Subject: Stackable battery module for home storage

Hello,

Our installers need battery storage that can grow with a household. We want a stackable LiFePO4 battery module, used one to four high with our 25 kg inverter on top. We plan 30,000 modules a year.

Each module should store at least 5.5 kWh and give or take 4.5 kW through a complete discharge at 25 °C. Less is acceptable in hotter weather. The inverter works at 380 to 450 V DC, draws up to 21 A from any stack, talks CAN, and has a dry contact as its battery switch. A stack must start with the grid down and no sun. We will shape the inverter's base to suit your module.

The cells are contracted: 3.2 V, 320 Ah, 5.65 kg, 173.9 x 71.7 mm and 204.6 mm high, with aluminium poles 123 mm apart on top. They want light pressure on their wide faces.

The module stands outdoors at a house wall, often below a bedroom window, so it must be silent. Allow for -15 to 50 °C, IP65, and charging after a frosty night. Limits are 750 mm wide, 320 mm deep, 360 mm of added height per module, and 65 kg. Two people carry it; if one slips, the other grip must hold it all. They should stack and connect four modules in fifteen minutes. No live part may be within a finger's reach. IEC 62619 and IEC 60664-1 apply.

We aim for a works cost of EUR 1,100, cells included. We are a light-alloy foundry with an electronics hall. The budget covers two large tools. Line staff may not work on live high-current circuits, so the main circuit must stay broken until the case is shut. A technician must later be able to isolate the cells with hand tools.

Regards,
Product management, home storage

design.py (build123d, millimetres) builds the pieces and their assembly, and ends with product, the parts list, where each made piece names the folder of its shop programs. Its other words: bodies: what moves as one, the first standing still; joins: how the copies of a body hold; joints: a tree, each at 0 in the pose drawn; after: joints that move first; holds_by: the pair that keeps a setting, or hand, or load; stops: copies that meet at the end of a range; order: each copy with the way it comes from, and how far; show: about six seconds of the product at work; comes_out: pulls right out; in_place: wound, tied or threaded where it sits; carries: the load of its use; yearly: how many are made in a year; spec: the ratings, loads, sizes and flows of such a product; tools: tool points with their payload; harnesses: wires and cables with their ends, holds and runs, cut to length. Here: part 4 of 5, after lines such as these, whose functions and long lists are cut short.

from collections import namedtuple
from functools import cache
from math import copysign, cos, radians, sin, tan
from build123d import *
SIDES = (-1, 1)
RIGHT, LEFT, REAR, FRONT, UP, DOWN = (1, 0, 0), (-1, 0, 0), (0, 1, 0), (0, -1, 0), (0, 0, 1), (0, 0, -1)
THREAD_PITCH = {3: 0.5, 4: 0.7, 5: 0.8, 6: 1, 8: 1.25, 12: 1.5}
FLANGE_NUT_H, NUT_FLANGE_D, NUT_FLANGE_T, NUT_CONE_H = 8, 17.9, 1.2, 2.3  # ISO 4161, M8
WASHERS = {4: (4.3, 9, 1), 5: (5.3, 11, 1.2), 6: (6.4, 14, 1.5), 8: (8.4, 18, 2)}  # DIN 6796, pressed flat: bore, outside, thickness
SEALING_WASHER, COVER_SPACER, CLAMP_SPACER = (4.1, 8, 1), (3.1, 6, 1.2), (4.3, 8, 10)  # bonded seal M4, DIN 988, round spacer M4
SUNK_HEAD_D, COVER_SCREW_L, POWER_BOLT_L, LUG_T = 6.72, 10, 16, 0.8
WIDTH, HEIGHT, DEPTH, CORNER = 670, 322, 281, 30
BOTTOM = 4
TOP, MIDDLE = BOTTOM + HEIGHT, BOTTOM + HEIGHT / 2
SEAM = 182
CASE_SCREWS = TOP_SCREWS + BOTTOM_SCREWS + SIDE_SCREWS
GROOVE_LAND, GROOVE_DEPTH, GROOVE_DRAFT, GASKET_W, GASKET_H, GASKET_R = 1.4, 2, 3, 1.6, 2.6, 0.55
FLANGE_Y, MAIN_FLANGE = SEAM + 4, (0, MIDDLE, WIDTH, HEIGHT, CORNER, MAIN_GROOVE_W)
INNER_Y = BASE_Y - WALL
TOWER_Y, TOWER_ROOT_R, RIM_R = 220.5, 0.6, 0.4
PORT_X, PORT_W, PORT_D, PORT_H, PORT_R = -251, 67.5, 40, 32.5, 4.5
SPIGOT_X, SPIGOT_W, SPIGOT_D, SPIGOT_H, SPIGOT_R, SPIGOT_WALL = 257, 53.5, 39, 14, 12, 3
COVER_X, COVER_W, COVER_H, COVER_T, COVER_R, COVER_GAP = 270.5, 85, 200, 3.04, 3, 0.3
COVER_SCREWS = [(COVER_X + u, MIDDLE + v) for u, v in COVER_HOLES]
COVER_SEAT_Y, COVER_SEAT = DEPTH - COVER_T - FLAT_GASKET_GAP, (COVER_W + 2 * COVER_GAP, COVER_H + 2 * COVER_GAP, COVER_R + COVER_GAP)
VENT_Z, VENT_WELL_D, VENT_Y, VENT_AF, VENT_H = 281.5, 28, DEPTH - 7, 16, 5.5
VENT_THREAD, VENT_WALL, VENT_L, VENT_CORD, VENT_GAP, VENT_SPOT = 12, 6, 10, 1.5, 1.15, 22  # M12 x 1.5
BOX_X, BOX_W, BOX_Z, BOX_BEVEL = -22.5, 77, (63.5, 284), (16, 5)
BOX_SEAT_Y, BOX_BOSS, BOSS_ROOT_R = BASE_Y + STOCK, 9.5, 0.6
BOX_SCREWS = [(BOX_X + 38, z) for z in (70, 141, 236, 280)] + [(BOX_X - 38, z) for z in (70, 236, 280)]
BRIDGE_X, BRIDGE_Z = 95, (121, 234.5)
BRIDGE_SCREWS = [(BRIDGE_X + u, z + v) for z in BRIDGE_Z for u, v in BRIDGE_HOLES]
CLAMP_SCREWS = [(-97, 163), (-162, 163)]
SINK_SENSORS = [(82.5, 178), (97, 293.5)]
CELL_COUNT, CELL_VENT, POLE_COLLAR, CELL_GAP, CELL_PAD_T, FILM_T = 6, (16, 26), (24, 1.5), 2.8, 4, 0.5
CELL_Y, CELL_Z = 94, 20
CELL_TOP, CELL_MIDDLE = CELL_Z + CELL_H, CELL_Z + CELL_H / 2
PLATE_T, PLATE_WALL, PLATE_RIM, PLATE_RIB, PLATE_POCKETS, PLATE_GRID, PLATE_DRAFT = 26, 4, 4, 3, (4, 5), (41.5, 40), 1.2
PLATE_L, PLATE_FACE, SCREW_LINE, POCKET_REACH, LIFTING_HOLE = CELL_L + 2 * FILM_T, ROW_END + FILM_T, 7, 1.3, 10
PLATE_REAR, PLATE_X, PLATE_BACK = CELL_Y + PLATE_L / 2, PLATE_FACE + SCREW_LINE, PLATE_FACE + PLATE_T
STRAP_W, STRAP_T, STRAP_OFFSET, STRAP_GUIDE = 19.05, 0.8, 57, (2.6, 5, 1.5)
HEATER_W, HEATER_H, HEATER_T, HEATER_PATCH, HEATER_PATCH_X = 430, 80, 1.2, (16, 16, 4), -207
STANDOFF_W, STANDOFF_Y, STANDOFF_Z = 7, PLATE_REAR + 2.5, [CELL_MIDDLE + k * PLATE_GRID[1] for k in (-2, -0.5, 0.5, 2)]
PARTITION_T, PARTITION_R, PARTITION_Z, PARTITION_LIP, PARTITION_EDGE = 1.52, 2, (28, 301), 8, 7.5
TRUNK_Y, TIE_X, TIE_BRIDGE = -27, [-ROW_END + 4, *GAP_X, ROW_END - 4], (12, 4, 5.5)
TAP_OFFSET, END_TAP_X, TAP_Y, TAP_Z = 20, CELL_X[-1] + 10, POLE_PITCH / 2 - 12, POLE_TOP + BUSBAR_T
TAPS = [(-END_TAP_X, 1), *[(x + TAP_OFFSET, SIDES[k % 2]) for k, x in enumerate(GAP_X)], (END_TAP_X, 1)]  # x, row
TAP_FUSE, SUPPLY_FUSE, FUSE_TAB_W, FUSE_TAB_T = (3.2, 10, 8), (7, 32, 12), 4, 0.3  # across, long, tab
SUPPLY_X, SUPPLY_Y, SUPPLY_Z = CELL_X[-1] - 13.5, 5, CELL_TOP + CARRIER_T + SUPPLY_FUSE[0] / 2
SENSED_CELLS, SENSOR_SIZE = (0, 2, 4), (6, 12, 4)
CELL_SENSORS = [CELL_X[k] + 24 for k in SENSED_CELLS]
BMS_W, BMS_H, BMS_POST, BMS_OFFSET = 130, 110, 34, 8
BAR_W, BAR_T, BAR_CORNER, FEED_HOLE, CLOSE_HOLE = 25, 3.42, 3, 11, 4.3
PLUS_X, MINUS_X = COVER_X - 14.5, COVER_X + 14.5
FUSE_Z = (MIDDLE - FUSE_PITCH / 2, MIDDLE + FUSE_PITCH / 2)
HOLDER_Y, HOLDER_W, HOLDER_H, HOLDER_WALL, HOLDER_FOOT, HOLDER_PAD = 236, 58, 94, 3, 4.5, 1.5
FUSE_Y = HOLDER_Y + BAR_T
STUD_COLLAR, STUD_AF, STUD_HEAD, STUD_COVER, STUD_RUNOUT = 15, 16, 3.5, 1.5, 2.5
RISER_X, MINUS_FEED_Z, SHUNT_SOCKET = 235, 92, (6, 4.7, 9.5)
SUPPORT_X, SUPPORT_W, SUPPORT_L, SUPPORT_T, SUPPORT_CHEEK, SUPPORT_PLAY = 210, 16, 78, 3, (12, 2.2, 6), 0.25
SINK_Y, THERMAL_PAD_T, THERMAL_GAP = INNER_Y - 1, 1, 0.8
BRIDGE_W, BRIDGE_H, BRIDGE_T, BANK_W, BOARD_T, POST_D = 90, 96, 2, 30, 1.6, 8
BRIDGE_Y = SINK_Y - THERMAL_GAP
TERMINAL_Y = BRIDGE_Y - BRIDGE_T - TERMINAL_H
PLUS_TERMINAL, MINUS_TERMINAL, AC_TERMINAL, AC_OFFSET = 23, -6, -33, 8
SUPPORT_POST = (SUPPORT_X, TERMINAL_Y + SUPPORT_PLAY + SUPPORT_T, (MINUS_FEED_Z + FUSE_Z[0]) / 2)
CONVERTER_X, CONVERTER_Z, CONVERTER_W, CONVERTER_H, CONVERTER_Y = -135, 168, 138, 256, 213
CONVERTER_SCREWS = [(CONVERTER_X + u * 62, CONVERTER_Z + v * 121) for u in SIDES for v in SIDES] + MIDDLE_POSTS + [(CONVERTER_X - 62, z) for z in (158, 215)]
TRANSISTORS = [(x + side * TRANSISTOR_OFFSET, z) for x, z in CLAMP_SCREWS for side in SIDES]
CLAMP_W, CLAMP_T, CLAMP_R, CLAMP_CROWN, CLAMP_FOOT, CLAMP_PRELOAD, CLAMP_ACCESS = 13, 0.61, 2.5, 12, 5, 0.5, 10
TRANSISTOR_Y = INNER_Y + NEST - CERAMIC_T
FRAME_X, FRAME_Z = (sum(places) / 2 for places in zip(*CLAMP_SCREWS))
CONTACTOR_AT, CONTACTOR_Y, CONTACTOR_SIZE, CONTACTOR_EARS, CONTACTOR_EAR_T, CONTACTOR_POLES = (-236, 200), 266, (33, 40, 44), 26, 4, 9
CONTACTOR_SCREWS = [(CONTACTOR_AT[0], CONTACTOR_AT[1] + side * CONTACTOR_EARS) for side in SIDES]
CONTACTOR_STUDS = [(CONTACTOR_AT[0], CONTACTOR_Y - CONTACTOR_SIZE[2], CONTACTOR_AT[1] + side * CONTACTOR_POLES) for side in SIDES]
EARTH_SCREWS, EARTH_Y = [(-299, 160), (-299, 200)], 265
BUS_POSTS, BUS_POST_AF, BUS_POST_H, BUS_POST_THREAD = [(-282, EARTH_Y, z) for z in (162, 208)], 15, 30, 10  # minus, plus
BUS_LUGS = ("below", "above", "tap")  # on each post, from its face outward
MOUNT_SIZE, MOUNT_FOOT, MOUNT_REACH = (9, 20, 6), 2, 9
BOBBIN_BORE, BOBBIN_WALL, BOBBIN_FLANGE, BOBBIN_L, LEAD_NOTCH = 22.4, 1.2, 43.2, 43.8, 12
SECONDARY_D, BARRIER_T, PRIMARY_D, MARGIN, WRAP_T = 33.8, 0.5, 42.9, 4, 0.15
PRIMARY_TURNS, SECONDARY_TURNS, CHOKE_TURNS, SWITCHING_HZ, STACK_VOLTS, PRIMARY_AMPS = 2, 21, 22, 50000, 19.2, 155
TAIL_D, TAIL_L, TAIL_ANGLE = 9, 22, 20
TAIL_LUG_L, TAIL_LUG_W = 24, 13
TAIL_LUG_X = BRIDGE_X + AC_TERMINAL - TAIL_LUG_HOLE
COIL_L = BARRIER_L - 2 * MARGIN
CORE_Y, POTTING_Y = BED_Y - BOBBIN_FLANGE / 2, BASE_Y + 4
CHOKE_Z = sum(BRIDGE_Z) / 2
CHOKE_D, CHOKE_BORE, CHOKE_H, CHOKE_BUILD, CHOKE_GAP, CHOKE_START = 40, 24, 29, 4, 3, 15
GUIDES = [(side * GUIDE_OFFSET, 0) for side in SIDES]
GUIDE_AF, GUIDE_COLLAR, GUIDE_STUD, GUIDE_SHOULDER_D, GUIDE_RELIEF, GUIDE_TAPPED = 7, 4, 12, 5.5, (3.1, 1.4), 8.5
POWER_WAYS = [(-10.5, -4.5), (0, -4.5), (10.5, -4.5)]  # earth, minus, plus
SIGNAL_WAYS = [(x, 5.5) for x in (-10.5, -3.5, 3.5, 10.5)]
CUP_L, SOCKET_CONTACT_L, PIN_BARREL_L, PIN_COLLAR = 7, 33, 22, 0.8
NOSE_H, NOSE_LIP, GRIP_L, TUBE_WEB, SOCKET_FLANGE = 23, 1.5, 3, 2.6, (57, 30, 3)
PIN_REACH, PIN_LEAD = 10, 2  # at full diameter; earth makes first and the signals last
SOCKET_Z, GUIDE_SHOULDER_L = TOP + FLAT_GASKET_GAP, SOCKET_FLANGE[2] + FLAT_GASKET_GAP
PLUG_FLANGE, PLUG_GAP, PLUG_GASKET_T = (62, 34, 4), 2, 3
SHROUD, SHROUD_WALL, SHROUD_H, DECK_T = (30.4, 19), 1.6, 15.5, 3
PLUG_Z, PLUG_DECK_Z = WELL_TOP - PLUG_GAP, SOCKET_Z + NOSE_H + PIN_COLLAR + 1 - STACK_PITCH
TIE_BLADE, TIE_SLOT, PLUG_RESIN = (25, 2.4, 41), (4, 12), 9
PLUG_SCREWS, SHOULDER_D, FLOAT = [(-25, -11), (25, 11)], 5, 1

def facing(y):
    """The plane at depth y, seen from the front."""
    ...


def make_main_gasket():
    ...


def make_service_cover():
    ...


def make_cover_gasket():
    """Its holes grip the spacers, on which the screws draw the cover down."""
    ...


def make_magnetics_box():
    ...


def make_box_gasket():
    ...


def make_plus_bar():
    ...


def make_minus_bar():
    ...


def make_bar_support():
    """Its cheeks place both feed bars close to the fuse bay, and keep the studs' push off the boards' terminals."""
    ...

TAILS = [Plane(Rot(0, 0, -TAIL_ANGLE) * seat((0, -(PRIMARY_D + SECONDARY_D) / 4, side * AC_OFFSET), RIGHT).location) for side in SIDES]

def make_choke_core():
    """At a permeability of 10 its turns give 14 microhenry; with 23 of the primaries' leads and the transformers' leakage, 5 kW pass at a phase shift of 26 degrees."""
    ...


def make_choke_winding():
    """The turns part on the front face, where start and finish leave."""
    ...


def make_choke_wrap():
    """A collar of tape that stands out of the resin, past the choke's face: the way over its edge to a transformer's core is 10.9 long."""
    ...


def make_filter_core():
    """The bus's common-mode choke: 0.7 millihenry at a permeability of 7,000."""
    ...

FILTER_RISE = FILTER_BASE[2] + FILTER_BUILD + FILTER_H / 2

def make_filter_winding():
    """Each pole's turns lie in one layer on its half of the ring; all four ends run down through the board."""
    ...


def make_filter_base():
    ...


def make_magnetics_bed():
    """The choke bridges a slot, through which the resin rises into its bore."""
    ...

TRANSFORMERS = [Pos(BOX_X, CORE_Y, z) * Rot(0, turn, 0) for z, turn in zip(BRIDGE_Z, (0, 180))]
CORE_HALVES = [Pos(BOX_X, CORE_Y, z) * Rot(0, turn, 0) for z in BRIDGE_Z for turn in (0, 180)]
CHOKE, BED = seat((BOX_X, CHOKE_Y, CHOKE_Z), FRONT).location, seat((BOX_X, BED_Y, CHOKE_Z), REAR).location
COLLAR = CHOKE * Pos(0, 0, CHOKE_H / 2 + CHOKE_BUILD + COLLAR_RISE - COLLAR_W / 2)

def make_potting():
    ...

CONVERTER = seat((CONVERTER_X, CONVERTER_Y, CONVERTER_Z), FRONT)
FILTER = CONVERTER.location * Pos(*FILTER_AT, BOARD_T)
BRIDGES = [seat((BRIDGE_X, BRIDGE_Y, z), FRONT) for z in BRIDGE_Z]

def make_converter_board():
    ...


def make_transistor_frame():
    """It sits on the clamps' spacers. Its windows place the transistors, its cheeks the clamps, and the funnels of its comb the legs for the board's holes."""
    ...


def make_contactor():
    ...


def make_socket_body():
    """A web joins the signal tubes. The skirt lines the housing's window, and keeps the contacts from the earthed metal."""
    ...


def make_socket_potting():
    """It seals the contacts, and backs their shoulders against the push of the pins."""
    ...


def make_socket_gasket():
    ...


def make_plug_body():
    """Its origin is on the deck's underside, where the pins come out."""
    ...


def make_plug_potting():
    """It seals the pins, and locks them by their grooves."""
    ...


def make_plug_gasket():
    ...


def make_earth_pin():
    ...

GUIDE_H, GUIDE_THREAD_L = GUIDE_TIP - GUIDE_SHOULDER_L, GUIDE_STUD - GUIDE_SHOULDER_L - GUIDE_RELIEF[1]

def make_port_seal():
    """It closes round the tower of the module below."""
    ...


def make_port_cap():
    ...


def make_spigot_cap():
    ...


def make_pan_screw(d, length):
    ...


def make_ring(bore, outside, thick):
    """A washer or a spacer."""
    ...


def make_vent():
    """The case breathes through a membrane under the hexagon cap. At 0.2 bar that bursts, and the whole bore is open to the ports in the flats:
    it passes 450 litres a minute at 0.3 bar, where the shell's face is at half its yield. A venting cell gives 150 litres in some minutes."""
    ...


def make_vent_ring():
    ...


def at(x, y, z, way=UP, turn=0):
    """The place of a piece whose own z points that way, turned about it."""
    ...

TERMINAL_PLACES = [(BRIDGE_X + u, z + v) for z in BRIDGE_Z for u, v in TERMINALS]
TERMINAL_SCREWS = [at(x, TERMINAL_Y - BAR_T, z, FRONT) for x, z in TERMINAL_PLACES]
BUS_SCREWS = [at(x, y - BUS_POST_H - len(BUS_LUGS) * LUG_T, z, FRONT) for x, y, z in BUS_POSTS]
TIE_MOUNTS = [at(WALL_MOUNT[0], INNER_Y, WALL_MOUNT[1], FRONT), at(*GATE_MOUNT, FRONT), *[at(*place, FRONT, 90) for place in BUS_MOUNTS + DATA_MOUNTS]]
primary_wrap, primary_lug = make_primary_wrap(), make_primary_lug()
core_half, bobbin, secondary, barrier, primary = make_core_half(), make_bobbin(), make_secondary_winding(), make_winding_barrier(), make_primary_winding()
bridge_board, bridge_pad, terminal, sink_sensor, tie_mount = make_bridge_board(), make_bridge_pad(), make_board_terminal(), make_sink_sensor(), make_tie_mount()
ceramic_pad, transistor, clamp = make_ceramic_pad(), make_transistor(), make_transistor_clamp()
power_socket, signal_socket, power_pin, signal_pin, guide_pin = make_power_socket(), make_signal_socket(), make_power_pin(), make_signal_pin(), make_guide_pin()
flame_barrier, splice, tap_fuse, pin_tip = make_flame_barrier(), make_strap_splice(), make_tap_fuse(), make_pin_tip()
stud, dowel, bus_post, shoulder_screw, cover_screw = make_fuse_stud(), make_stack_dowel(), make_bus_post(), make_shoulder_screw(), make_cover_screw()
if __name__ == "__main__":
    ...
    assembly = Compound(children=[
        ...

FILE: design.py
        facing(SEAM + GROOVE_DEPTH).location * make_main_gasket(),  # Main gasket-1
        *[at(x, FLANGE_Y, z, REAR) * make_ring(*SEALING_WASHER) for x, z in CASE_SCREWS],  # Sealing washer
        *[at(x, FLANGE_Y + SEALING_WASHER[2], z, REAR) * make_pan_screw(4, 16) for x, z in CASE_SCREWS],  # Case screw
        at(COVER_X, COVER_SEAT_Y, MIDDLE, REAR) * make_cover_gasket(),  # Cover gasket-1
        *[at(x, COVER_SEAT_Y, z, REAR) * make_ring(*COVER_SPACER) for x, z in COVER_SCREWS],  # Cover spacer
        at(COVER_X, DEPTH - COVER_T, MIDDLE, REAR) * make_service_cover(),  # Service cover-1
        *[at(x, DEPTH, z, REAR) * cover_screw for x, z in COVER_SCREWS],  # Cover screw
        at(COVER_X, VENT_Y + VENT_GAP / 2, VENT_Z, REAR) * make_vent_ring(),  # Vent ring-1
        at(COVER_X, VENT_Y + VENT_GAP, VENT_Z, REAR) * make_vent(),  # Vent-1

        Location() * make_magnetics_box(),  # Magnetics box-1
        facing(BOX_SEAT_Y + GROOVE_DEPTH).location * make_box_gasket(),  # Box gasket-1
        *[at(x, INNER_Y, z, FRONT) * make_pan_screw(4, 12) for x, z in BOX_SCREWS],  # Box screw
        BED * make_magnetics_bed(),  # Magnetics bed-1
        *[place * core_half for place in CORE_HALVES],  # Core half
        *[place * bobbin for place in TRANSFORMERS],  # Bobbin
        *[place * secondary for place in TRANSFORMERS],  # Secondary winding
        *[place * barrier for place in TRANSFORMERS],  # Winding barrier
        *[Pos(BOX_X, CORE_Y, z) * primary for z in BRIDGE_Z],  # Primary winding
        *[Pos(BOX_X, CORE_Y, z) * primary_wrap for z in BRIDGE_Z],  # Primary wrap
        CHOKE * make_choke_core(),  # Choke core-1
        CHOKE * make_choke_winding(),  # Choke winding-1
        COLLAR * make_choke_wrap(),  # Choke wrap-1
        Location() * make_potting(),  # Potting-1

        *[plane.location * Pos(0, 0, -THERMAL_PAD_T) * bridge_pad for plane in BRIDGES],  # Bridge pad
        *[plane.location * bridge_board for plane in BRIDGES],  # Bridge board
        *[at(x, BRIDGE_Y - BRIDGE_T, z, FRONT) * make_pan_screw(4, 10) for x, z in BRIDGE_SCREWS],  # Bridge screw
        *[at(x, BRIDGE_Y - BRIDGE_T, z, FRONT) * terminal for x, z in TERMINAL_PLACES],  # Board terminal
        Location() * make_plus_bar(),  # Plus bar-1
        Location() * make_minus_bar(),  # Minus bar-1
        at(*SUPPORT_POST, FRONT) * make_bar_support(),  # Bar support-1
        at(*SUPPORT_POST, FRONT) * Pos(0, 0, SUPPORT_T) * make_pan_screw(4, 12),  # Support screw-1
        *[at(TAIL_LUG_X, TERMINAL_Y, z + side * AC_OFFSET, FRONT) * primary_lug for z in BRIDGE_Z for side in SIDES],  # Primary lug
        *[place * make_ring(*WASHERS[5]) for place in TERMINAL_SCREWS],  # Terminal washer
        *[place * Pos(0, 0, WASHERS[5][2]) * make_pan_screw(5, 12) for place in TERMINAL_SCREWS],  # Terminal screw
        *[at(x, TRANSISTOR_Y, z, REAR) * ceramic_pad for x, z in TRANSISTORS],  # Ceramic pad
        *[at(x, TRANSISTOR_Y, z, FRONT) * transistor for x, z in TRANSISTORS],  # Transistor
        *[at(x, INNER_Y, z, FRONT) * make_ring(*CLAMP_SPACER) for x, z in CLAMP_SCREWS],  # Clamp spacer
        at(FRAME_X, TRANSISTOR_Y, FRAME_Z, FRONT) * make_transistor_frame(),  # Transistor frame-1
        *[at(x, INNER_Y - CLAMP_SPACER[2], z, FRONT) * clamp for x, z in CLAMP_SCREWS],  # Transistor clamp
        *[at(x, INNER_Y - CLAMP_SPACER[2] - CLAMP_T, z, FRONT) * make_pan_screw(4, 16) for x, z in CLAMP_SCREWS],  # Clamp screw
        CONVERTER.location * make_converter_board(),  # Converter board-1
        *[at(x, CONVERTER_Y - BOARD_T, z, FRONT) * make_pan_screw(3, 8) for x, z in CONVERTER_SCREWS],  # Converter screw
        FILTER * make_filter_base(),  # Filter base-1
        FILTER * Pos(0, 0, FILTER_RISE) * make_filter_core(),  # Filter core-1
        FILTER * Pos(0, 0, FILTER_RISE) * make_filter_winding(),  # Filter winding-1
        *[at(x, INNER_Y, z, FRONT, 180) * sink_sensor for x, z in SINK_SENSORS],  # Sink sensor
        *[at(x, INNER_Y - LUG_T, z, FRONT) * make_pan_screw(3, 8) for x, z in SINK_SENSORS],  # Sensor screw
        *[place * tie_mount for place in TIE_MOUNTS],  # Tie mount
        *[place * Pos(0, 0, MOUNT_FOOT) * make_pan_screw(3, 8) for place in TIE_MOUNTS],  # Mount screw
        at(CONTACTOR_AT[0], CONTACTOR_Y, CONTACTOR_AT[1], FRONT) * make_contactor(),  # Contactor-1
        *[at(x, CONTACTOR_Y - CONTACTOR_EAR_T, z, FRONT) * make_pan_screw(4, 12) for x, z in CONTACTOR_SCREWS],  # Contactor screw
        *[at(x, y - LUG_T, z, FRONT) * make_ring(*WASHERS[4]) for x, y, z in CONTACTOR_STUDS],  # Pole washer
        *[at(x, y - LUG_T - WASHERS[4][2], z, FRONT) * make_pan_screw(4, 8) for x, y, z in CONTACTOR_STUDS],  # Pole screw
        *[at(x, EARTH_Y - LUG_T, z, FRONT) * make_ring(*WASHERS[5]) for x, z in EARTH_SCREWS],  # Earth washer
        *[at(x, EARTH_Y - LUG_T - WASHERS[5][2], z, FRONT) * make_pan_screw(5, 12) for x, z in EARTH_SCREWS],  # Earth screw
        *[at(*place, FRONT) * bus_post for place in BUS_POSTS],  # Bus post
        *[place * make_ring(*WASHERS[5]) for place in BUS_SCREWS],  # Bus washer
        *[place * Pos(0, 0, WASHERS[5][2]) * make_pan_screw(5, 12) for place in BUS_SCREWS],  # Bus screw

        at(PORT_X, TOWER_Y, TOP) * make_socket_gasket(),  # Socket gasket-1
        at(PORT_X, TOWER_Y, SOCKET_Z) * make_socket_body(),  # Socket body-1
        *[at(PORT_X + u, TOWER_Y + v, SOCKET_Z + NOSE_H - NOSE_LIP) * power_socket for u, v in POWER_WAYS],  # Power socket
        *[at(PORT_X + u, TOWER_Y + v, SOCKET_Z + NOSE_H - NOSE_LIP) * signal_socket for u, v in SIGNAL_WAYS],  # Signal socket
        at(PORT_X, TOWER_Y, SOCKET_Z) * make_socket_potting(),  # Socket potting-1
        *[at(PORT_X + u, TOWER_Y + v, SOCKET_Z + SOCKET_FLANGE[2]) * guide_pin for u, v in GUIDES],  # Guide pin
        at(PORT_X, TOWER_Y, PLUG_Z) * make_plug_gasket(),  # Plug gasket-1
        at(PORT_X, TOWER_Y, PLUG_DECK_Z) * make_plug_body(),  # Plug body-1
        at(PORT_X + POWER_WAYS[0][0], TOWER_Y + POWER_WAYS[0][1], PLUG_DECK_Z, DOWN) * make_earth_pin(),  # Earth pin-1
        *[at(PORT_X + u, TOWER_Y + v, PLUG_DECK_Z, DOWN) * power_pin for u, v in POWER_WAYS[1:]],  # Power pin
        *[at(PORT_X + u, TOWER_Y + v, PLUG_DECK_Z - PIN_REACH, DOWN) * pin_tip for u, v in POWER_WAYS[1:]],  # Pin tip
        *[at(PORT_X + u, TOWER_Y + v, PLUG_DECK_Z, DOWN) * signal_pin for u, v in SIGNAL_WAYS],  # Signal pin
        at(PORT_X, TOWER_Y, PLUG_DECK_Z) * make_plug_potting(),  # Plug potting-1
        *[at(PORT_X + u, TOWER_Y + v, PLUG_Z - PLUG_FLANGE[2], DOWN) * shoulder_screw for u, v in PLUG_SCREWS],  # Shoulder screw
        at(PORT_X, TOWER_Y, BOTTOM) * make_port_seal(),  # Port seal-1
        at(PORT_X, TOWER_Y, BOTTOM) * make_port_cap(),  # Port cap-1
        at(SPIGOT_X, TOWER_Y, BOTTOM) * make_spigot_cap(),  # Spigot cap-1
    ])


def copies(name, count):
    return [f"{name}-{k}" for k in range(1, count + 1)]


def made(material, finish, *names, **words):
    return {name: {"folder": name.lower().replace(" ", "_"), "material": material, "finish": finish, **words} for name in names}


def bought(standard, *names):
    return {name: {"bought": standard, "material": "stainless steel 304", "finish": "stainless steel"} for name in names}


def unit(name, sold_as, material, finish, grams, *threads):
    return {name: {"bought": sold_as, "material": material, "finish": finish, "grams": grams, **({"threads": list(threads)} if threads else {})}}


def thread(male, d, start, end):
    return {"male": male, "d": d, "pitch": THREAD_PITCH[d], "from": start, "to": end}


def put(names, way, travel=40):
    return {"put": [names] if isinstance(names, str) else names, "from": way, "travel": travel}


def transformer_steps(k):
    wound = [{"put": [f"{name}-{k}"], "in_place": "wound"} for name in ("Secondary winding", "Winding barrier", "Primary winding", "Primary wrap")]
    return {"group": f"transformer {k}", "steps": [{"put": [f"Bobbin-{k}"]}, *wound, put(f"Core half-{2 * k - 1}", UP), put(f"Core half-{2 * k}", DOWN)]}


CASE_PAINT = "#7d7f82 paint"
SOCKETS, PINS = copies("Power socket", 3) + copies("Signal socket", 4), ["Earth pin-1", *copies("Power pin", 2), *copies("Signal pin", 4)]
TAPPED_BARS = ["End tab-1", *copies("Series busbar", 5), "End tab-2"]
COVER_TURNS, COVER_OUT, CAP_OUT = 14 * 360, 120, 30
COVER_LOOSE = {f"cover screw {k}": COVER_TURNS for k in range(1, len(COVER_SCREWS) + 1)}
NUT_TURNS, FUSE_OUT = 8 * 360, 70
FUSE_LOOSE = {f"fuse nut {k}": NUT_TURNS for k in (1, 2)}
FUSE_CHANGE = [COVER_LOOSE, {"cover": COVER_OUT}, FUSE_LOOSE, {"fuse": FUSE_OUT}]


# Supplies and loads
#   cells 19.2 V, 280 A: main fuse 400 A, shunt and copper bars to both bridge boards; from each, 155 A at 50 kHz by "Primary" to its transformer
#   secondaries and choke in series, 400 V, 15 A: "Choke", and "Winding" to the converter board
#   bus 400 V, 12.5 A from this module: filter, varistor and fuse 20 A on the converter board, contactor, "Bus tap" to the two bus posts,
#     "Bus below" and "Bus above" from there to plug and socket; the case carries the earth
#     the inverter's 7.68 kW hold a whole stack of any height to 21 A; through wires and contacts are laid out for 25 A
#   auxiliary 19.2 V, 7 A: fuse 10 A on the plus tab, "Cells" to the management board; heater 6.3 A by "Heater"
#     controller and gate drivers 0.75 A by "Link" and "Bridge", fuse 2 A, behind a switch that the enable loop closes and the cell monitor opens at 2.5 V a cell;
#     a bus at its charging voltage, over 423 V, closes that switch again, so that an empty module can be charged
#   enable loop 19.2 V, 0.1 mA from each module's standby line, by "Link" and "Data": the inverter's battery switch, a dry contact, closes it and needs no supply
#   12 V of the converter board: gate supplies, and the contactor's coil, 0.25 A, by "Coil"
#   precharge: a live bus charges the link through a fuse, a relay and 4.7 kilohm across the contactor; on a dead bus the converter ramps up from the cells;
#     the bridge boards' banks charge from the standby line through 470 ohm, by "Link" and "Bridge", fuse 0.5 A
#   cell voltages, each through a fuse 2 A on its busbar, three cell sensors and the shunt: "Cells"; gate signals and sink sensors: "Bridge"; the stack's CAN and enable line: "Data"

def beside(point, dx=0, dy=0, dz=0):
    return point[0] + dx, point[1] + dy, point[2] + dz


def header(board, ref, **words):
    return {"board": board, "ref": ref, **words}


def wire_end(copy, by, place, out, **words):
    return {"on": copy, "by": by, "at": place, "out": out, **words}


def mount_tie(number, bundle):
    place = TIE_MOUNTS[number - 1]
    return {"tie": f"Tie mount-{number}", "at": tuple((place * Pos(0, MOUNT_REACH, MOUNT_SIZE[2] + bundle / 2)).position), "along": tuple(place.x_axis.direction)}


def pin_to_pin(nets, first, second, size, colours, amps=0.1):
    return [[net, f"{first}.{pin}", f"{second}.{pin}", f"{size} {colour}", amps] for pin, (net, colour) in enumerate(zip(nets.split(), colours.split()), 1)]


def cell_harness():
    fuse_z, trunk_y, trunk_z = TAP_Z + (TAP_FUSE[0] + FUSE_TAB_T) / 2, CELL_Y + TRUNK_Y, CELL_TOP + TIE_BRIDGE[2] + 3.5
    tap_lengths, colours = (90, 34, 90, 34, 90, 34, 90), "black brown orange yellow green blue red".split()
    holder_side = (COVER_X + HOLDER_W / 2 + 2.5, HOLDER_Y - 25, MIDDLE)
    return {
        "name": "Cells", "after": "Management screw-4",
        "ends": {
            **{f"tap{k}": wire_end(f"Tap fuse-{k + 1}", "solder", (x, CELL_Y + row * TAP_Y, fuse_z), (0, -row, 0)) for k, (x, row) in enumerate(TAPS)},
            "plus": wire_end("Supply fuse-1", "solder", (SUPPLY_X, CELL_Y + SUPPLY_Y, SUPPLY_Z), FRONT),
            "minus": wire_end("End tab-1", "weld", (-SUPPLY_X, CELL_Y + TAP_Y, TAP_Z + 1.3), FRONT),
            **{f"sensor{k}": wire_end(f"Cell sensor-{k}", "lead", (x, CELL_Y - SENSOR_SIZE[1] / 2, CELL_TOP + 3), FRONT, row=RIGHT, pitch=1.2) for k, x in enumerate(CELL_SENSORS, 1)},
            "shunt": wire_end("Shunt-1", "JST PH 2", (MINUS_X, FUSE_Y + SHUNT_SOCKET[2], MIDDLE), REAR, row=RIGHT, after="Holder nut-4"),
            **{name: header("Management board-1", ref) for name, ref in (("cells", "J1"), ("current", "J2"), ("supply", "J3"))}},
        "holds": {
            **{f"tie{k}": {"tie": "Busbar carrier-1", "at": (x, trunk_y, trunk_z), "along": RIGHT} for k, x in enumerate(TIE_X)},
            "fork": {"at": (-PLATE_FACE - BMS_POST - 32, CELL_Y + 10, CELL_TOP - 20), "along": UP},
            "plate": {"by": "tape", "on": "End plate-2", "at": (PLATE_BACK + 1.5, CELL_Y + PLATE_GRID[0], CELL_TOP - 15), "along": REAR},
            "holder": {"by": "tape", "on": "Fuse holder-1", "at": holder_side, "along": REAR, "after": "Holder screw-2"}},
        "runs": [
            *[[f"tap{k}", length, f"tie{k}"] for k, length in enumerate(tap_lengths)], ["plus", 48, "tie5"], ["minus", 102, "tie0"],
            *[[f"sensor{k}", 72, f"tie{cell}"] for k, cell in enumerate(SENSED_CELLS, 1)],
            *[[f"tie{k}", round(b - a + 1), f"tie{k + 1}"] for k, (a, b) in enumerate(zip(TIE_X, TIE_X[1:]))],
            {"via": ["shunt", 85, beside(holder_side, 2, 45), "holder", 135, beside(holder_side, 2, -40, 3), "plate", 95, "tie6"], "cover": "twisted"},
            {"via": ["tie0", 90, "fork"], "cover": "braid"}, ["fork", 65, "cells"], ["fork", 55, "current"], ["fork", 70, "supply"]],
        "wires": [
            *[[f"CELL{k}", f"tap{k}.1", f"cells.{k + 1}", f"AWG24 {colour}", 0.1] for k, colour in enumerate(colours)],
            *[[net, f"sensor{k}.{pin}", f"cells.{CELL_COUNT - 1 + 2 * k + pin}", "AWG26 white"] for k in (1, 2, 3) for pin, net in ((1, f"NTC{k}"), (2, "GND"))],
            *pin_to_pin("SHUNT_P SHUNT_N", "shunt", "current", "AWG24", "violet grey"),
            ["STACK", "plus.1", "supply.1", "1 mm2 silicone red", 7], ["GND", "minus.1", "supply.2", "1 mm2 silicone black", 7]]}


POLES, REAR_WIRED = ("earth", "minus", "plus"), "Contactor screw-2"
PIN_CUP_Z, SOCKET_CUP_Z = PLUG_DECK_Z + PIN_BARREL_L, SOCKET_Z + NOSE_H - NOSE_LIP - SOCKET_CONTACT_L


def bus_lugs(side, ways, **words):
    """The ring lugs of one harness on the minus and the plus post."""
    return {f"{pole} post": wire_end(f"Bus post-{k}", "ring M5", beside(post, dy=-BUS_POST_H - BUS_LUGS.index(side) * LUG_T), way, row=FRONT, **words)
            for k, (pole, post, way) in enumerate(zip(POLES[1:], BUS_POSTS, ways), 1)}


def bus_leads(side, contacts, z, out, earth_screw, ways, holds, runs):
    """The three leads of the plug or of the socket. They end in ring lugs, so that each is made and changed by itself."""
    return {
        "name": f"Bus {side}", "after": contacts[0],
        "ends": {**{pole: wire_end(copy, "solder", (PORT_X + u, TOWER_Y + v, z), out) for pole, copy, (u, v) in zip(POLES, contacts, POWER_WAYS)},
                 "earth post": wire_end("Rear housing-1", "ring M5", (earth_screw[0], EARTH_Y, earth_screw[1]), (0, 0, -out[2]), row=FRONT, after=REAR_WIRED),
                 **bus_lugs(side, ways, after=REAR_WIRED)},
        "holds": holds, "runs": runs,
        "wires": [["PE", "earth.1", "earth post.1", "6 mm2 600 V green-yellow"],
                  ["BUS_N", "minus.1", "minus post.1", "6 mm2 600 V black", 25], ["BUS_P", "plus.1", "plus post.1", "6 mm2 600 V red", 25]]}


def bus_harnesses():
    tie_z, (minus, plus) = PLUG_DECK_Z + DECK_T + TIE_BLADE[2] - TIE_SLOT[1] / 2, BUS_POSTS
    ties = {f"{pole} tie": {"tie": "Plug body-1", "at": (PORT_X + u, TOWER_Y + v, tie_z), "along": UP} for pole, (u, v) in zip(POLES, POWER_WAYS)}
    return [
        bus_leads("below", PINS, PIN_CUP_Z, UP, EARTH_SCREWS[0], (DOWN, (-0.5, 0, -1)), {"mount": {**mount_tie(3, 10), "after": REAR_WIRED}, **ties},
                  [*[[pole, 15, f"{pole} tie", length, "mount"] for pole, length in zip(POLES, (59, 65, 73))],
                   ["mount", 57, "earth post"], ["mount", 38, "minus post"], ["mount", 100, beside(minus, -19, -BUS_POST_H + 5), "plus post"]]),
        bus_leads("above", SOCKETS, SOCKET_CUP_Z, DOWN, EARTH_SCREWS[1], ((-0.5, 0, 1), UP), {"mount": {**mount_tie(4, 10), "after": REAR_WIRED}},
                  [*[[pole, length, "mount"] for pole, length in zip(POLES, (75, 80, 85))],
                   ["mount", 59, "earth post"], ["mount", 100, beside(plus, -19, -BUS_POST_H - 8), "minus post"], ["mount", 39, "plus post"]]),
        {"name": "Bus tap", "after": REAR_WIRED,
         "ends": {**bus_lugs("tap", (RIGHT, (0.7, 0, -1))), "block": header("Converter board-1", "J1", out=LEFT),
                  "load pole": wire_end("Contactor-1", "ring M4", CONTACTOR_STUDS[0], DOWN, row=FRONT),
                  "bus pole": wire_end("Contactor-1", "ring M4", CONTACTOR_STUDS[1], (-1, 0, -0.6), row=FRONT)},
         "runs": [["plus post", 39, "bus pole"], ["plus post", 110, "block"], ["minus post", 80, "block"], ["block", 66, "load pole"]],
         "wires": [["BUS_P", "plus post.1", "bus pole.1", "2.5 mm2 600 V red", 12.5], ["SWITCHED", "load pole.1", "block.3", "2.5 mm2 600 V orange", 12.5],
                   ["BUS_N", "minus post.1", "block.2", "2.5 mm2 600 V black", 12.5], ["BUS_P", "plus post.1", "block.1", "2.5 mm2 600 V red"]]}]

def data_harness(name, contacts, z, out, ref, holds, trunk):
    signals = zip("CAN_H CAN_L ENABLE RETURN".split(), "yellow green white brown".split())
    return {
        "name": name, "after": contacts[0],
        "ends": {"board": header("Converter board-1", ref, keyed="alike, wired in parallel", after=REAR_WIRED),
                 **{f"way{k}": wire_end(copy, "solder", (PORT_X + u, TOWER_Y + v, z), out) for k, (copy, (u, v)) in enumerate(zip(contacts[3:], SIGNAL_WAYS), 1)}},
        "holds": {"fork": {"at": (PORT_X, TOWER_Y + 11, z + 28 * out[2]), "along": UP}, **{name: {**hold, "after": REAR_WIRED} for name, hold in holds.items()}},
        "runs": [*[[f"way{k}", length, "fork"] for k, length in enumerate((31, 29, 29, 31), 1)], {"via": ["fork", *trunk, "board"], "cover": "twisted"}],
        "wires": [[net, f"way{k}.1", f"board.{k}", f"AWG24 PTFE {colour}", 0.1] for k, (net, colour) in enumerate(signals, 1)]}


def primary_harness(k):
    """Litz leads of 4,400 strands of 0.1 in silicone sleeves, fused to the primary's tails and to its lugs. Each loses 2.3 W with its lug."""
    z, nets = BRIDGE_Z[k - 1], ("PH_B", "PH_A")
    return {
        "name": f"Primary {k}", "after": "Potting-1",
        "ends": {**{f"{net} tail": wire_end(f"Primary winding-{k}", "weld", tuple(tail.offset(TAIL_L).origin + (BOX_X, CORE_Y, z)), tuple(tail.z_dir)) for net, tail in zip(nets, TAILS)},
                 **{f"{net} lug": wire_end(copy, "weld", (TAIL_LUG_X - TAIL_LUG_L / 2, TERMINAL_Y - BAR_T, z + side * AC_OFFSET), LEFT, after="Minus bar-1")
                    for net, copy, side in zip(nets, copies("Primary lug", 2 * k)[-2:], SIDES)}},
        "runs": [[f"{net} tail", 54, f"{net} lug"] for net in nets],
        "wires": [[net, f"{net} tail.1", f"{net} lug.1", "35 mm2 silicone white", PRIMARY_AMPS] for net in nets]}


def bridge_harness(k, lengths):
    x, z = SINK_SENSORS[k - 1]
    return {
        "name": f"Bridge {k}", "after": "Contactor screw-2",
        "ends": {"control": header("Converter board-1", f"J{k + 2}", keyed="by length"), "bridge": header(f"Bridge board-{k}", "J5"),
                 "sensor": wire_end(f"Sink sensor-{k}", "lead", (x - 15, INNER_Y - 2.2, z), LEFT, row=UP, pitch=1.2)},
        "holds": {"tie": mount_tie(k, 3.5)},
        "runs": [{"via": ["control", lengths[0], "tie"], "cover": "sleeve"}, ["tie", lengths[1], "bridge"], ["tie", lengths[2], "sensor"]],
        "wires": [*pin_to_pin("HI_A LO_A GND>SIGNAL_GND VAUX HI_B LO_B STANDBY", "control", "bridge", "AWG26", "yellow green black red blue violet orange"),
                  [f"SINK{k}", "control.8", "sensor.1", "AWG26 white"], ["GND", "control.9", "sensor.2", "AWG26 white"]]}


def secondary_lead(k, side):
    """The sleeved leads of both secondaries cross the margin that faces the choke. Both cores carry their flux the same way, so the leads
    on one side swing together: the choke joins the lower one's right lead to the upper one's left, and the two voltages add."""
    up = SIDES[2 - k]
    return wire_end(f"Secondary winding-{k}", "lead", (BOX_X + side * LEAD_NOTCH / 6, CORE_Y - SECONDARY_D / 2 + 1.9, BRIDGE_Z[k - 1] + up * COIL_L / 2), (0, 0, up))


def choke_end(side):
    return tuple((CHOKE * Rot(0, 0, CHOKE_START) * Pos((CHOKE_D + CHOKE_BORE) / 4, side * (CHOKE_GAP + 1), CHOKE_H / 2 + CHOKE_BUILD)).position)


LITZ = "2.5 mm2 PTFE white"  # the windings' own litz ends, in PTFE sleeves
HARNESSES = [
    cell_harness(), *bus_harnesses(), primary_harness(1), primary_harness(2), bridge_harness(1, (148, 45, 26)), bridge_harness(2, (75, 105, 110)),
    data_harness("Data below", PINS, PIN_CUP_Z, UP, "J6", {"low": mount_tie(5, 3), "high": mount_tie(6, 3)}, [70, "low", 113, "high", 120]),
    data_harness("Data above", SOCKETS, SOCKET_CUP_Z, DOWN, "J7", {}, [98]),
    *[{"name": f"Winding {k}", "after": "Contactor screw-2",
       "ends": {"block": header("Converter board-1", "J2", out=RIGHT), "secondary": secondary_lead(k, side)},
       "runs": [["block", *run, "secondary"]], "wires": [[net, f"block.{k}", "secondary.1", LITZ, 15]]}
      for k, side, net, run in zip((1, 2), SIDES, ("TANK", "PH_B"), ([62], [97, (BOX_X, CONVERTER_Y, CHOKE_Z + CHOKE_BORE)]))],
    *[{"name": f"Choke {k}", "after": "Potting-1",
       "ends": {"secondary": secondary_lead(k, -side),
                "choke": wire_end("Choke winding-1", "solder", choke_end(side), FRONT)},
       "runs": [["secondary", length, "choke"]], "wires": [[f"SERIES{k}", "secondary.1", "choke.1", LITZ, 15]]} for k, side, length in zip((1, 2), SIDES, (53, 47))],
    {"name": "Coil", "after": "Contactor screw-2",
     "ends": {"coil": wire_end("Contactor-1", "lead", (CONTACTOR_AT[0] + 10, CONTACTOR_Y - 36, CONTACTOR_AT[1] + CONTACTOR_SIZE[1] / 2), UP, row=RIGHT, pitch=2),
              "board": header("Converter board-1", "J8")},
     "runs": [["coil", 70, "board"]], "wires": pin_to_pin("+12V COIL", "coil", "board", "AWG24", "red black", 0.25)},
    {"name": "Heater", "after": "Management screw-4",
     "ends": {"mat": wire_end("Heater-1", "lead", (-HEATER_W / 2, PLATE_REAR + 2.4, CELL_MIDDLE), LEFT, row=UP, pitch=4), "board": header("Management board-1", "J4")},
     "runs": [["mat", 90, "board"]], "wires": [["VBAT", "mat.1", "board.1", "0.75 mm2 silicone red", 6.3], ["HEATER", "mat.2", "board.3", "0.75 mm2 silicone white", 6.3]]},
    {"name": "Link", "after": "Hanger screw-2",
     "ends": {"management": header("Management board-1", "J5"), "converter": header("Converter board-1", "J5")},
     "holds": {"tape": {"by": "tape", "on": "Partition-1", "at": (-PLATE_X, STANDOFF_Y + PARTITION_T + 2.6, CELL_TOP + 10), "along": UP}},
     "runs": [{"via": ["management", 125, (-PLATE_BACK - 13, PLATE_REAR + 8, CELL_MIDDLE + STRAP_OFFSET), "tape", 130, "converter"], "cover": "sleeve"}],
     "wires": pin_to_pin("VAUX GND BMS_TX BMS_RX ALLOW WAKE STANDBY CHARGING", "management", "converter", "AWG24", "red black yellow green white blue orange violet", 0.75)},
]

product = {
    "name": "Stackable home battery module",
    "yearly": 30000,
    "pieces": {
        **made("aluminium A380", CASE_PAINT, "Front shell", "Left handle", "Right handle", "Magnetics box"),
        **made("aluminium A380", CASE_PAINT, "Rear housing", threads=[thread(False, 4, (PORT_X + u, TOWER_Y, TOP), (PORT_X + u, TOWER_Y, TOP - GUIDE_TAPPED)) for u, _ in GUIDES]),
        **made("aluminium 5052-H32", CASE_PAINT, "Service cover"),
        **made("aluminium A380", "aluminium", "End plate"),
        **made("rubber EPDM", "black rubber", "Foot"),
        **made("silicone", "#55575a rubber", "Main gasket", "Box gasket", "Port seal", "Port cap", "Spigot cap"),
        **made("silicone", "#c9a3b4 rubber", "Bridge pad", "Magnetics bed"),  # a soft gel, filled to conduct heat
        **made("foam", "#303030 foam", "Cell pad", "Floor pad", "Plug gasket", "Socket gasket", "Cover gasket"),  # closed-cell silicone foam, V0
        **made("PC V0", "black plastic", "End insulator", "Side liner", "Floor liner", "Filter base"),
        **made("mica sheet", "#cdbf9c ceramic", "Flame barrier"),
        **made("galvanised steel DX51D", "zinc steel", "Partition"),
        **made("PC V0", "clear", "Busbar cover"),
        **made("stainless spring steel 301", "stainless steel", "Transistor clamp", "Strap", flexible=True),
        **made("stainless spring steel 301", "stainless steel", "Strap splice"),
        **made("PC-ABS V0", "black plastic", "Busbar carrier"),
        **made("PA6-GF30 V0", "black plastic", "Fuse holder", "Socket body", "Plug body", "Pin tip"),
        **made("PBT-GF30 V0", "black plastic", "Bobbin", "Transistor frame", "Bar support"),
        **made("aluminium 1350", "aluminium", "Series busbar"),
        **made("aluminium 1350", "nickel", "End tab"),
        **made("copper ETP", "#d9601e paint", "Plus lead", "Plus bar"),
        **made("copper ETP", "black paint", "Minus lead", "Minus bar"),
        **made("copper ETP", "tin", "Primary lug"),
        **made("brass C260", "tin", "Board terminal"),
        **made("copper winding", "copper", "Primary winding", "Secondary winding", "Choke winding", "Filter winding"),
        **made("insulation winding", "#d8b23a plastic", "Winding barrier", "Primary wrap", "Choke wrap"),
        **made("ceramic ferrite MnZn", "#2c2c2e ceramic", "Core half"),
        **made("ceramic ferrite MnZn", "#2f7a45 ceramic", "Filter core"),
        **made("powder core iron", "#2c2c2e ceramic", "Choke core"),
        **made("ceramic Al2O3", "white ceramic", "Ceramic pad"),
        **made("cast polyurethane", "#3a3d40 plastic", "Potting", "Plug potting", "Socket potting"),
        **made("FR4", "green plastic", "Management board", "Bridge board", "Converter board"),
        **made("beryllium copper", "silver", "Power socket"),
        **made("beryllium copper", "gold", "Signal socket"),
        **made("brass C260", "silver", "Earth pin", "Power pin"),
        **made("brass C260", "gold", "Signal pin"),
        **made("stainless steel 304", "stainless steel", "Guide pin", threads=[thread(True, 4, (0, 0, GUIDE_THREAD_L - GUIDE_STUD), (0, 0, -GUIDE_STUD))]),
        **made("bolt steel 23MnB4", "zinc", "Fuse stud", threads=[thread(True, 8, (0, 0, -STUD_RUNOUT), (0, 0, -POWER_BOLT_L))]),

        **unit("Cell", "prismatic LiFePO4 cell 3.2 V 320 Ah, 173.9 x 71.7 x 204.6", "aluminium", "blue plastic", 5650),
        **unit("Heater", "silicone heating mat 19.2 V 120 W, 430 x 80, with thermostat and thermal fuse", "silicone", "#c4552b rubber", 70),
        **unit("Cell sensor", "NTC thermistor 10k, potted flat probe with leads", "epoxy", "black plastic", 1),
        **unit("Sink sensor", "NTC thermistor 10k in a ring lug, with leads", "copper", "tin", 2),
        **unit("Main fuse", "strip fuse 400 A 80 V DC, 61 between bolts", "copper", "tin", 40),
        **unit("Tap fuse", "sleeved fuse 2 A 125 V DC, 3.2 x 10, with a nickel weld tab", "ceramic, nickel", "#2f7a45 plastic", 0.3),
        **unit("Supply fuse", "sleeved ceramic fuse 10 A 250 V DC 10 kA, 6.3 x 32, with a nickel weld tab", "ceramic, nickel", "white plastic", 3.2),
        **unit("Tab nut", "hexagon flange nut ISO 4161, M8, A2", "stainless steel 304", "stainless steel", 7.5, thread(False, 8, (0, 0, 0), (0, 0, FLANGE_NUT_H))),
        **unit("Shunt", "manganin shunt 100 microohm 500 A, 61 between bolts", "copper", "copper", 32),
        **unit("Transistor", "SiC MOSFET 900 V 65 milliohm, TO-247", "epoxy, tinned copper", "black plastic", 6),
        **unit("Contactor", "sealed DC contactor 450 V 40 A, coil 12 V 3 W", "PBT", "black plastic", 160,
               *[thread(False, 4, (0, side * CONTACTOR_POLES, CONTACTOR_SIZE[2]), (0, side * CONTACTOR_POLES, CONTACTOR_SIZE[2] - 9)) for side in SIDES]),
        **unit("Vent", "battery relief vent M12 x 1.5, IP68, breathing membrane that bursts at 0.2 bar, bore 8", "PA6", "#3c3d3f plastic", 3,
               thread(True, VENT_THREAD, (0, 0, 0), (0, 0, -VENT_L))),
        **unit("Bus post", "standoff insulator 1000 V, 30 high, 15 across flats, M5 stud and M5 insert", "BMC, brass", "#8c2f22 plastic", 14,
               thread(True, 5, (0, 0, 0), (0, 0, -BUS_POST_THREAD)), thread(False, 5, (0, 0, BUS_POST_H), (0, 0, BUS_POST_H - BUS_POST_THREAD))),
        **unit("Stack dowel", "slotted spring pin ISO 13337 8 x 10, light duty", "spring steel", "blackened steel", 1.2),
        **unit("Tie mount", "screw-down cable tie mount 20 x 9", "PA6", "white plastic", 0.5),
        **unit("Shoulder screw", "shoulder screw 5 x 6, M4, A2", "stainless steel 304", "stainless steel", 3.6, thread(True, 4, (0, 0, -6), (0, 0, -14))),
        **unit("Clamp spacer", "aluminium round spacer M4 x 10, plain, outside 8", "aluminium", "aluminium", 1),
        "Vent ring": {"bought": "ORING 12x1.5", "material": "silicone"},
        **bought("ISO7045 M3x8", "Management screw", "Converter screw", "Sensor screw", "Mount screw"),
        **bought("ISO7045 M4x8", "Pole screw"),
        **bought("ISO7045 M4x10", "Carrier screw", "Bridge screw"),
        **bought("ISO7045 M3x10", "Hanger screw"),
        **bought("ISO7045 M4x12", "Handle screw", "Box screw", "Contactor screw", "Partition screw", "Support screw"),
        **bought("ISO7045 M4x16", "Case screw", "Holder screw", "Clamp screw"),
        **bought("ISO7045 M5x12", "Terminal screw", "Earth screw", "Bus screw"),
        **bought("ISO10642 M3x10", "Cover screw"),
        **bought("ISO4017 M6x25", "Stack bolt"),
        **bought("ISO4017 M8x16", "Tab bolt"),
        **bought("ISO4032 M8", "Holder nut"),
        **bought("bonded sealing washer M4, A2 and EPDM", "Sealing washer"),
        **bought("shim ring DIN 988, 3 x 6 x 1.2", "Cover spacer"),
        **bought("conical spring washer DIN 6796, 4", "Pole washer"),
        **bought("conical spring washer DIN 6796, 5", "Terminal washer", "Earth washer", "Bus washer"),
        **bought("conical spring washer DIN 6796, 6", "Stack washer"),
        **bought("conical spring washer DIN 6796, 8", "Tab washer", "Fuse washer"),
    },
    "bodies": {
        "case": [],
        "cover": ["Service cover-1", "Cover gasket-1", *copies("Cover spacer", len(COVER_SCREWS))],
        **{name: [f"Cover screw-{k}"] for k, name in enumerate(COVER_LOOSE, 1)},
        **{name: [f"Holder nut-{k}", f"Fuse washer-{k}"] for k, name in enumerate(FUSE_LOOSE, 1)},  # the washer is loose, and is taken off after its nut
        "fuse": ["Main fuse-1"],
        "plug": ["Plug body-1", "Plug potting-1", *PINS, *copies("Pin tip", 2)],
        "port cap": ["Port cap-1"],
        "spigot cap": ["Spigot cap-1"],
    },
    "joins": [
        *[[name, "Front shell-1", "glue"] for name in ("Left handle-1", "Right handle-1", *copies("Foot", 2), *copies("Floor pad", 3), *copies("Flame barrier", 3))],
        *[[f"Cell pad-{k}", f"Cell-{k + side}", "glue"] for k in range(1, CELL_COUNT) for side in (0, 1)],
        *[[f"End insulator-{k}", name, "glue"] for k, cell in ((1, 1), (2, CELL_COUNT)) for name in (f"End plate-{k}", f"Cell-{cell}")],
        *[[liner, name, "glue"] for liner in (*copies("Side liner", 2), "Floor liner-1") for name in copies("Cell", CELL_COUNT)],
        *[[f"Strap splice-{k}", f"Strap-{k}", "weld"] for k in (1, 2)],  # by laser
        ["Heater-1", "Side liner-2", "glue"],
        *[[f"Series busbar-{k}", f"Cell-{k + side}", "weld"] for k in range(1, CELL_COUNT) for side in (0, 1)],  # by laser
        ["End tab-1", "Cell-1", "weld"], ["End tab-2", f"Cell-{CELL_COUNT}", "weld"],  # by laser
        *[[fuse, bar, "weld"] for fuse, bar in zip(copies("Tap fuse", len(TAPS)), TAPPED_BARS)], ["Supply fuse-1", "End tab-2", "weld"],  # by laser
        ["Supply fuse-1", "Busbar carrier-1", "glue"],
        *[[f"Cell sensor-{k}", f"Cell-{number + 1}", "glue"] for k, number in enumerate(SENSED_CELLS, 1)],
        *[[name, "Busbar carrier-1", "glue"] for name in copies("Busbar cover", 2)],
        *[["Fuse holder-1", name, "overmould"] for name in copies("Fuse stud", 4)],
        ["Cover gasket-1", "Service cover-1", "glue"],
        *[[f"{a}-{k}", f"{b}-{k}", "glue"] for k in (1, 2)
          for a, b in (("Secondary winding", "Bobbin"), ("Winding barrier", "Secondary winding"), ("Primary winding", "Winding barrier"),
                       ("Primary wrap", "Primary winding"), ("Primary wrap", "Winding barrier"))],  # varnish
        *[[f"Core half-{k}", f"Core half-{k + 1}", "glue"] for k in (1, 3)],
        ["Choke winding-1", "Choke core-1", "glue"], ["Choke wrap-1", "Choke winding-1", "glue"],
        ["Filter winding-1", "Filter core-1", "glue"], ["Filter winding-1", "Filter base-1", "glue"], ["Filter winding-1", "Converter board-1", "solder"],
        *[["Potting-1", name, "glue"] for name in ("Magnetics box-1", "Choke winding-1", "Choke wrap-1", *copies("Core half", 4), *copies("Bobbin", 2))],
        *[[f"Board terminal-{k + 1}", f"Bridge board-{k // 4 + 1}", "solder"] for k in range(8)],
        *[[name, "Front shell-1", "press"] for name in copies("Stack dowel", 2)],
        *[[name, "Converter board-1", "solder"] for name in copies("Transistor", 4)],
        *[[name, "Socket body-1", "press"] for name in SOCKETS],
        *[[name, "Plug body-1", "press"] for name in PINS],
        *[[f"Pin tip-{k}", f"Power pin-{k}", "glue"] for k in (1, 2)],
        *[["Plug potting-1", name, "glue"] for name in ("Plug body-1", *PINS)],
        *[["Socket potting-1", name, "glue"] for name in ("Socket body-1", *SOCKETS)],
        ["Port seal-1", "Rear housing-1", "glue"],  # silicone adhesive
    ],
    "joints": [
        {"name": "cover", "type": "slide", "on": "case", "moves": "cover", "at": (COVER_X, DEPTH, MIDDLE), "axis": REAR, "range": [0, COVER_OUT],
         "comes_out": True, "after": COVER_LOOSE},
        *[{"name": name, "type": "screw", "on": "case", "moves": name, "at": (x, DEPTH, z), "axis": REAR, "pitch": THREAD_PITCH[3], "range": [0, COVER_TURNS],
           "comes_out": True} for name, (x, z) in zip(COVER_LOOSE, COVER_SCREWS)],
        *[{"name": name, "type": "screw", "on": "case", "moves": name, "at": (PLUS_X, FUSE_Y, z), "axis": REAR, "pitch": THREAD_PITCH[8], "range": [0, NUT_TURNS],
           "comes_out": True, "after": {**COVER_LOOSE, "cover": COVER_OUT}} for name, z in zip(FUSE_LOOSE, FUSE_Z)],
        {"name": "fuse", "type": "slide", "on": "case", "moves": "fuse", "at": (PLUS_X, FUSE_Y, MIDDLE), "axis": REAR, "range": [0, FUSE_OUT],
         "comes_out": True, "after": {**COVER_LOOSE, "cover": COVER_OUT, **FUSE_LOOSE}},
        {"name": "plug float", "type": "slide", "on": "case", "moves": "plug", "at": (PORT_X, TOWER_Y, PLUG_Z), "axis": RIGHT, "range": [-FLOAT, FLOAT],
         "holds_by": ["Plug gasket-1", "Plug body-1"]},  # it floats as far to front and rear
        *[{"name": name, "type": "slide", "on": "case", "moves": name, "at": (x, TOWER_Y, BOTTOM), "axis": DOWN, "range": [0, CAP_OUT],
           "comes_out": True, "holds_by": [grip, name.capitalize() + "-1"]}  # the caps are pulled only while the module is lifted
          for name, x, grip in (("port cap", PORT_X, "Port seal-1"), ("spigot cap", SPIGOT_X, "Rear housing-1"))],
    ],
    "stops": [{"joint": "plug float", "at": side * FLOAT, "between": ["Plug body-1", "Shoulder screw-1"]} for side in SIDES],
    "order": [
        {"group": "holder", "steps": [{"put": copies("Fuse stud", 4)}, put("Fuse holder-1", FRONT), put(["Plus lead-1", "Minus lead-1"], REAR)]},  # moulded round the studs
        {"group": "stack", "steps": [
            {"put": ["Cell-1"]},
            *[step for k in range(2, CELL_COUNT + 1) for step in (put(f"Cell pad-{k - 1}", RIGHT), put(f"Cell-{k}", RIGHT))],
            put("End insulator-1", LEFT), put("End insulator-2", RIGHT), put("End plate-1", LEFT), put("End plate-2", RIGHT),
            put("Side liner-1", FRONT), put("Side liner-2", REAR), put("Floor liner-1", DOWN),
            {"put": copies("Strap", 2), "in_place": "wound"}, put(copies("Strap splice", 2), RIGHT),  # banded and welded shut while a press holds the stack at its length
            put("Heater-1", REAR), put("Busbar carrier-1", UP), put(copies("Carrier screw", 4), UP), put(copies("Tab nut", 2), UP),
            put(copies("Series busbar", 5) + copies("End tab", 2), UP), put([*copies("Tap fuse", len(TAPS)), "Supply fuse-1"], UP), put(copies("Cell sensor", 3), UP),
            put("Management board-1", LEFT), put(copies("Management screw", 4), LEFT), put(copies("Busbar cover", 2), UP)]},
        transformer_steps(1), transformer_steps(2),
        {"group": "choke", "steps": [{"put": ["Choke core-1"]}, *[{"put": [name], "in_place": "wound"} for name in ("Choke winding-1", "Choke wrap-1")]]},
        {"group": "filter", "steps": [{"put": ["Filter core-1"]}, {"put": ["Filter winding-1"], "in_place": "wound"}, put("Filter base-1", REAR)]},
        {"group": "converter", "steps": [{"put": ["Converter board-1"]}, put("@filter", FRONT)]},
        {"group": "magnetics", "steps": [
            {"put": ["Magnetics box-1"]}, put("Magnetics bed-1", FRONT, 60), put("@transformer 1", FRONT, 60), put("@transformer 2", FRONT, 60), put("@choke", FRONT, 60),
            {"put": ["Potting-1"], "in_place": "poured"}, put("Box gasket-1", FRONT)]},
        *[{"group": f"bridge {k}", "steps": [{"put": [f"Bridge board-{k}"]}, put(copies("Board terminal", 4 * k)[-4:], FRONT)]} for k in (1, 2)],
        # plug and socket are each wired and potted on the bench; their leads go through the windows first
        {"group": "socket", "steps": [{"put": ["Socket body-1"]}, put(SOCKETS, DOWN), {"put": ["Socket potting-1"], "in_place": "poured"}]},
        {"group": "plug", "steps": [{"put": ["Plug body-1"]}, put(PINS, DOWN, 50), put(copies("Pin tip", 2), DOWN), {"put": ["Plug potting-1"], "in_place": "poured"}]},
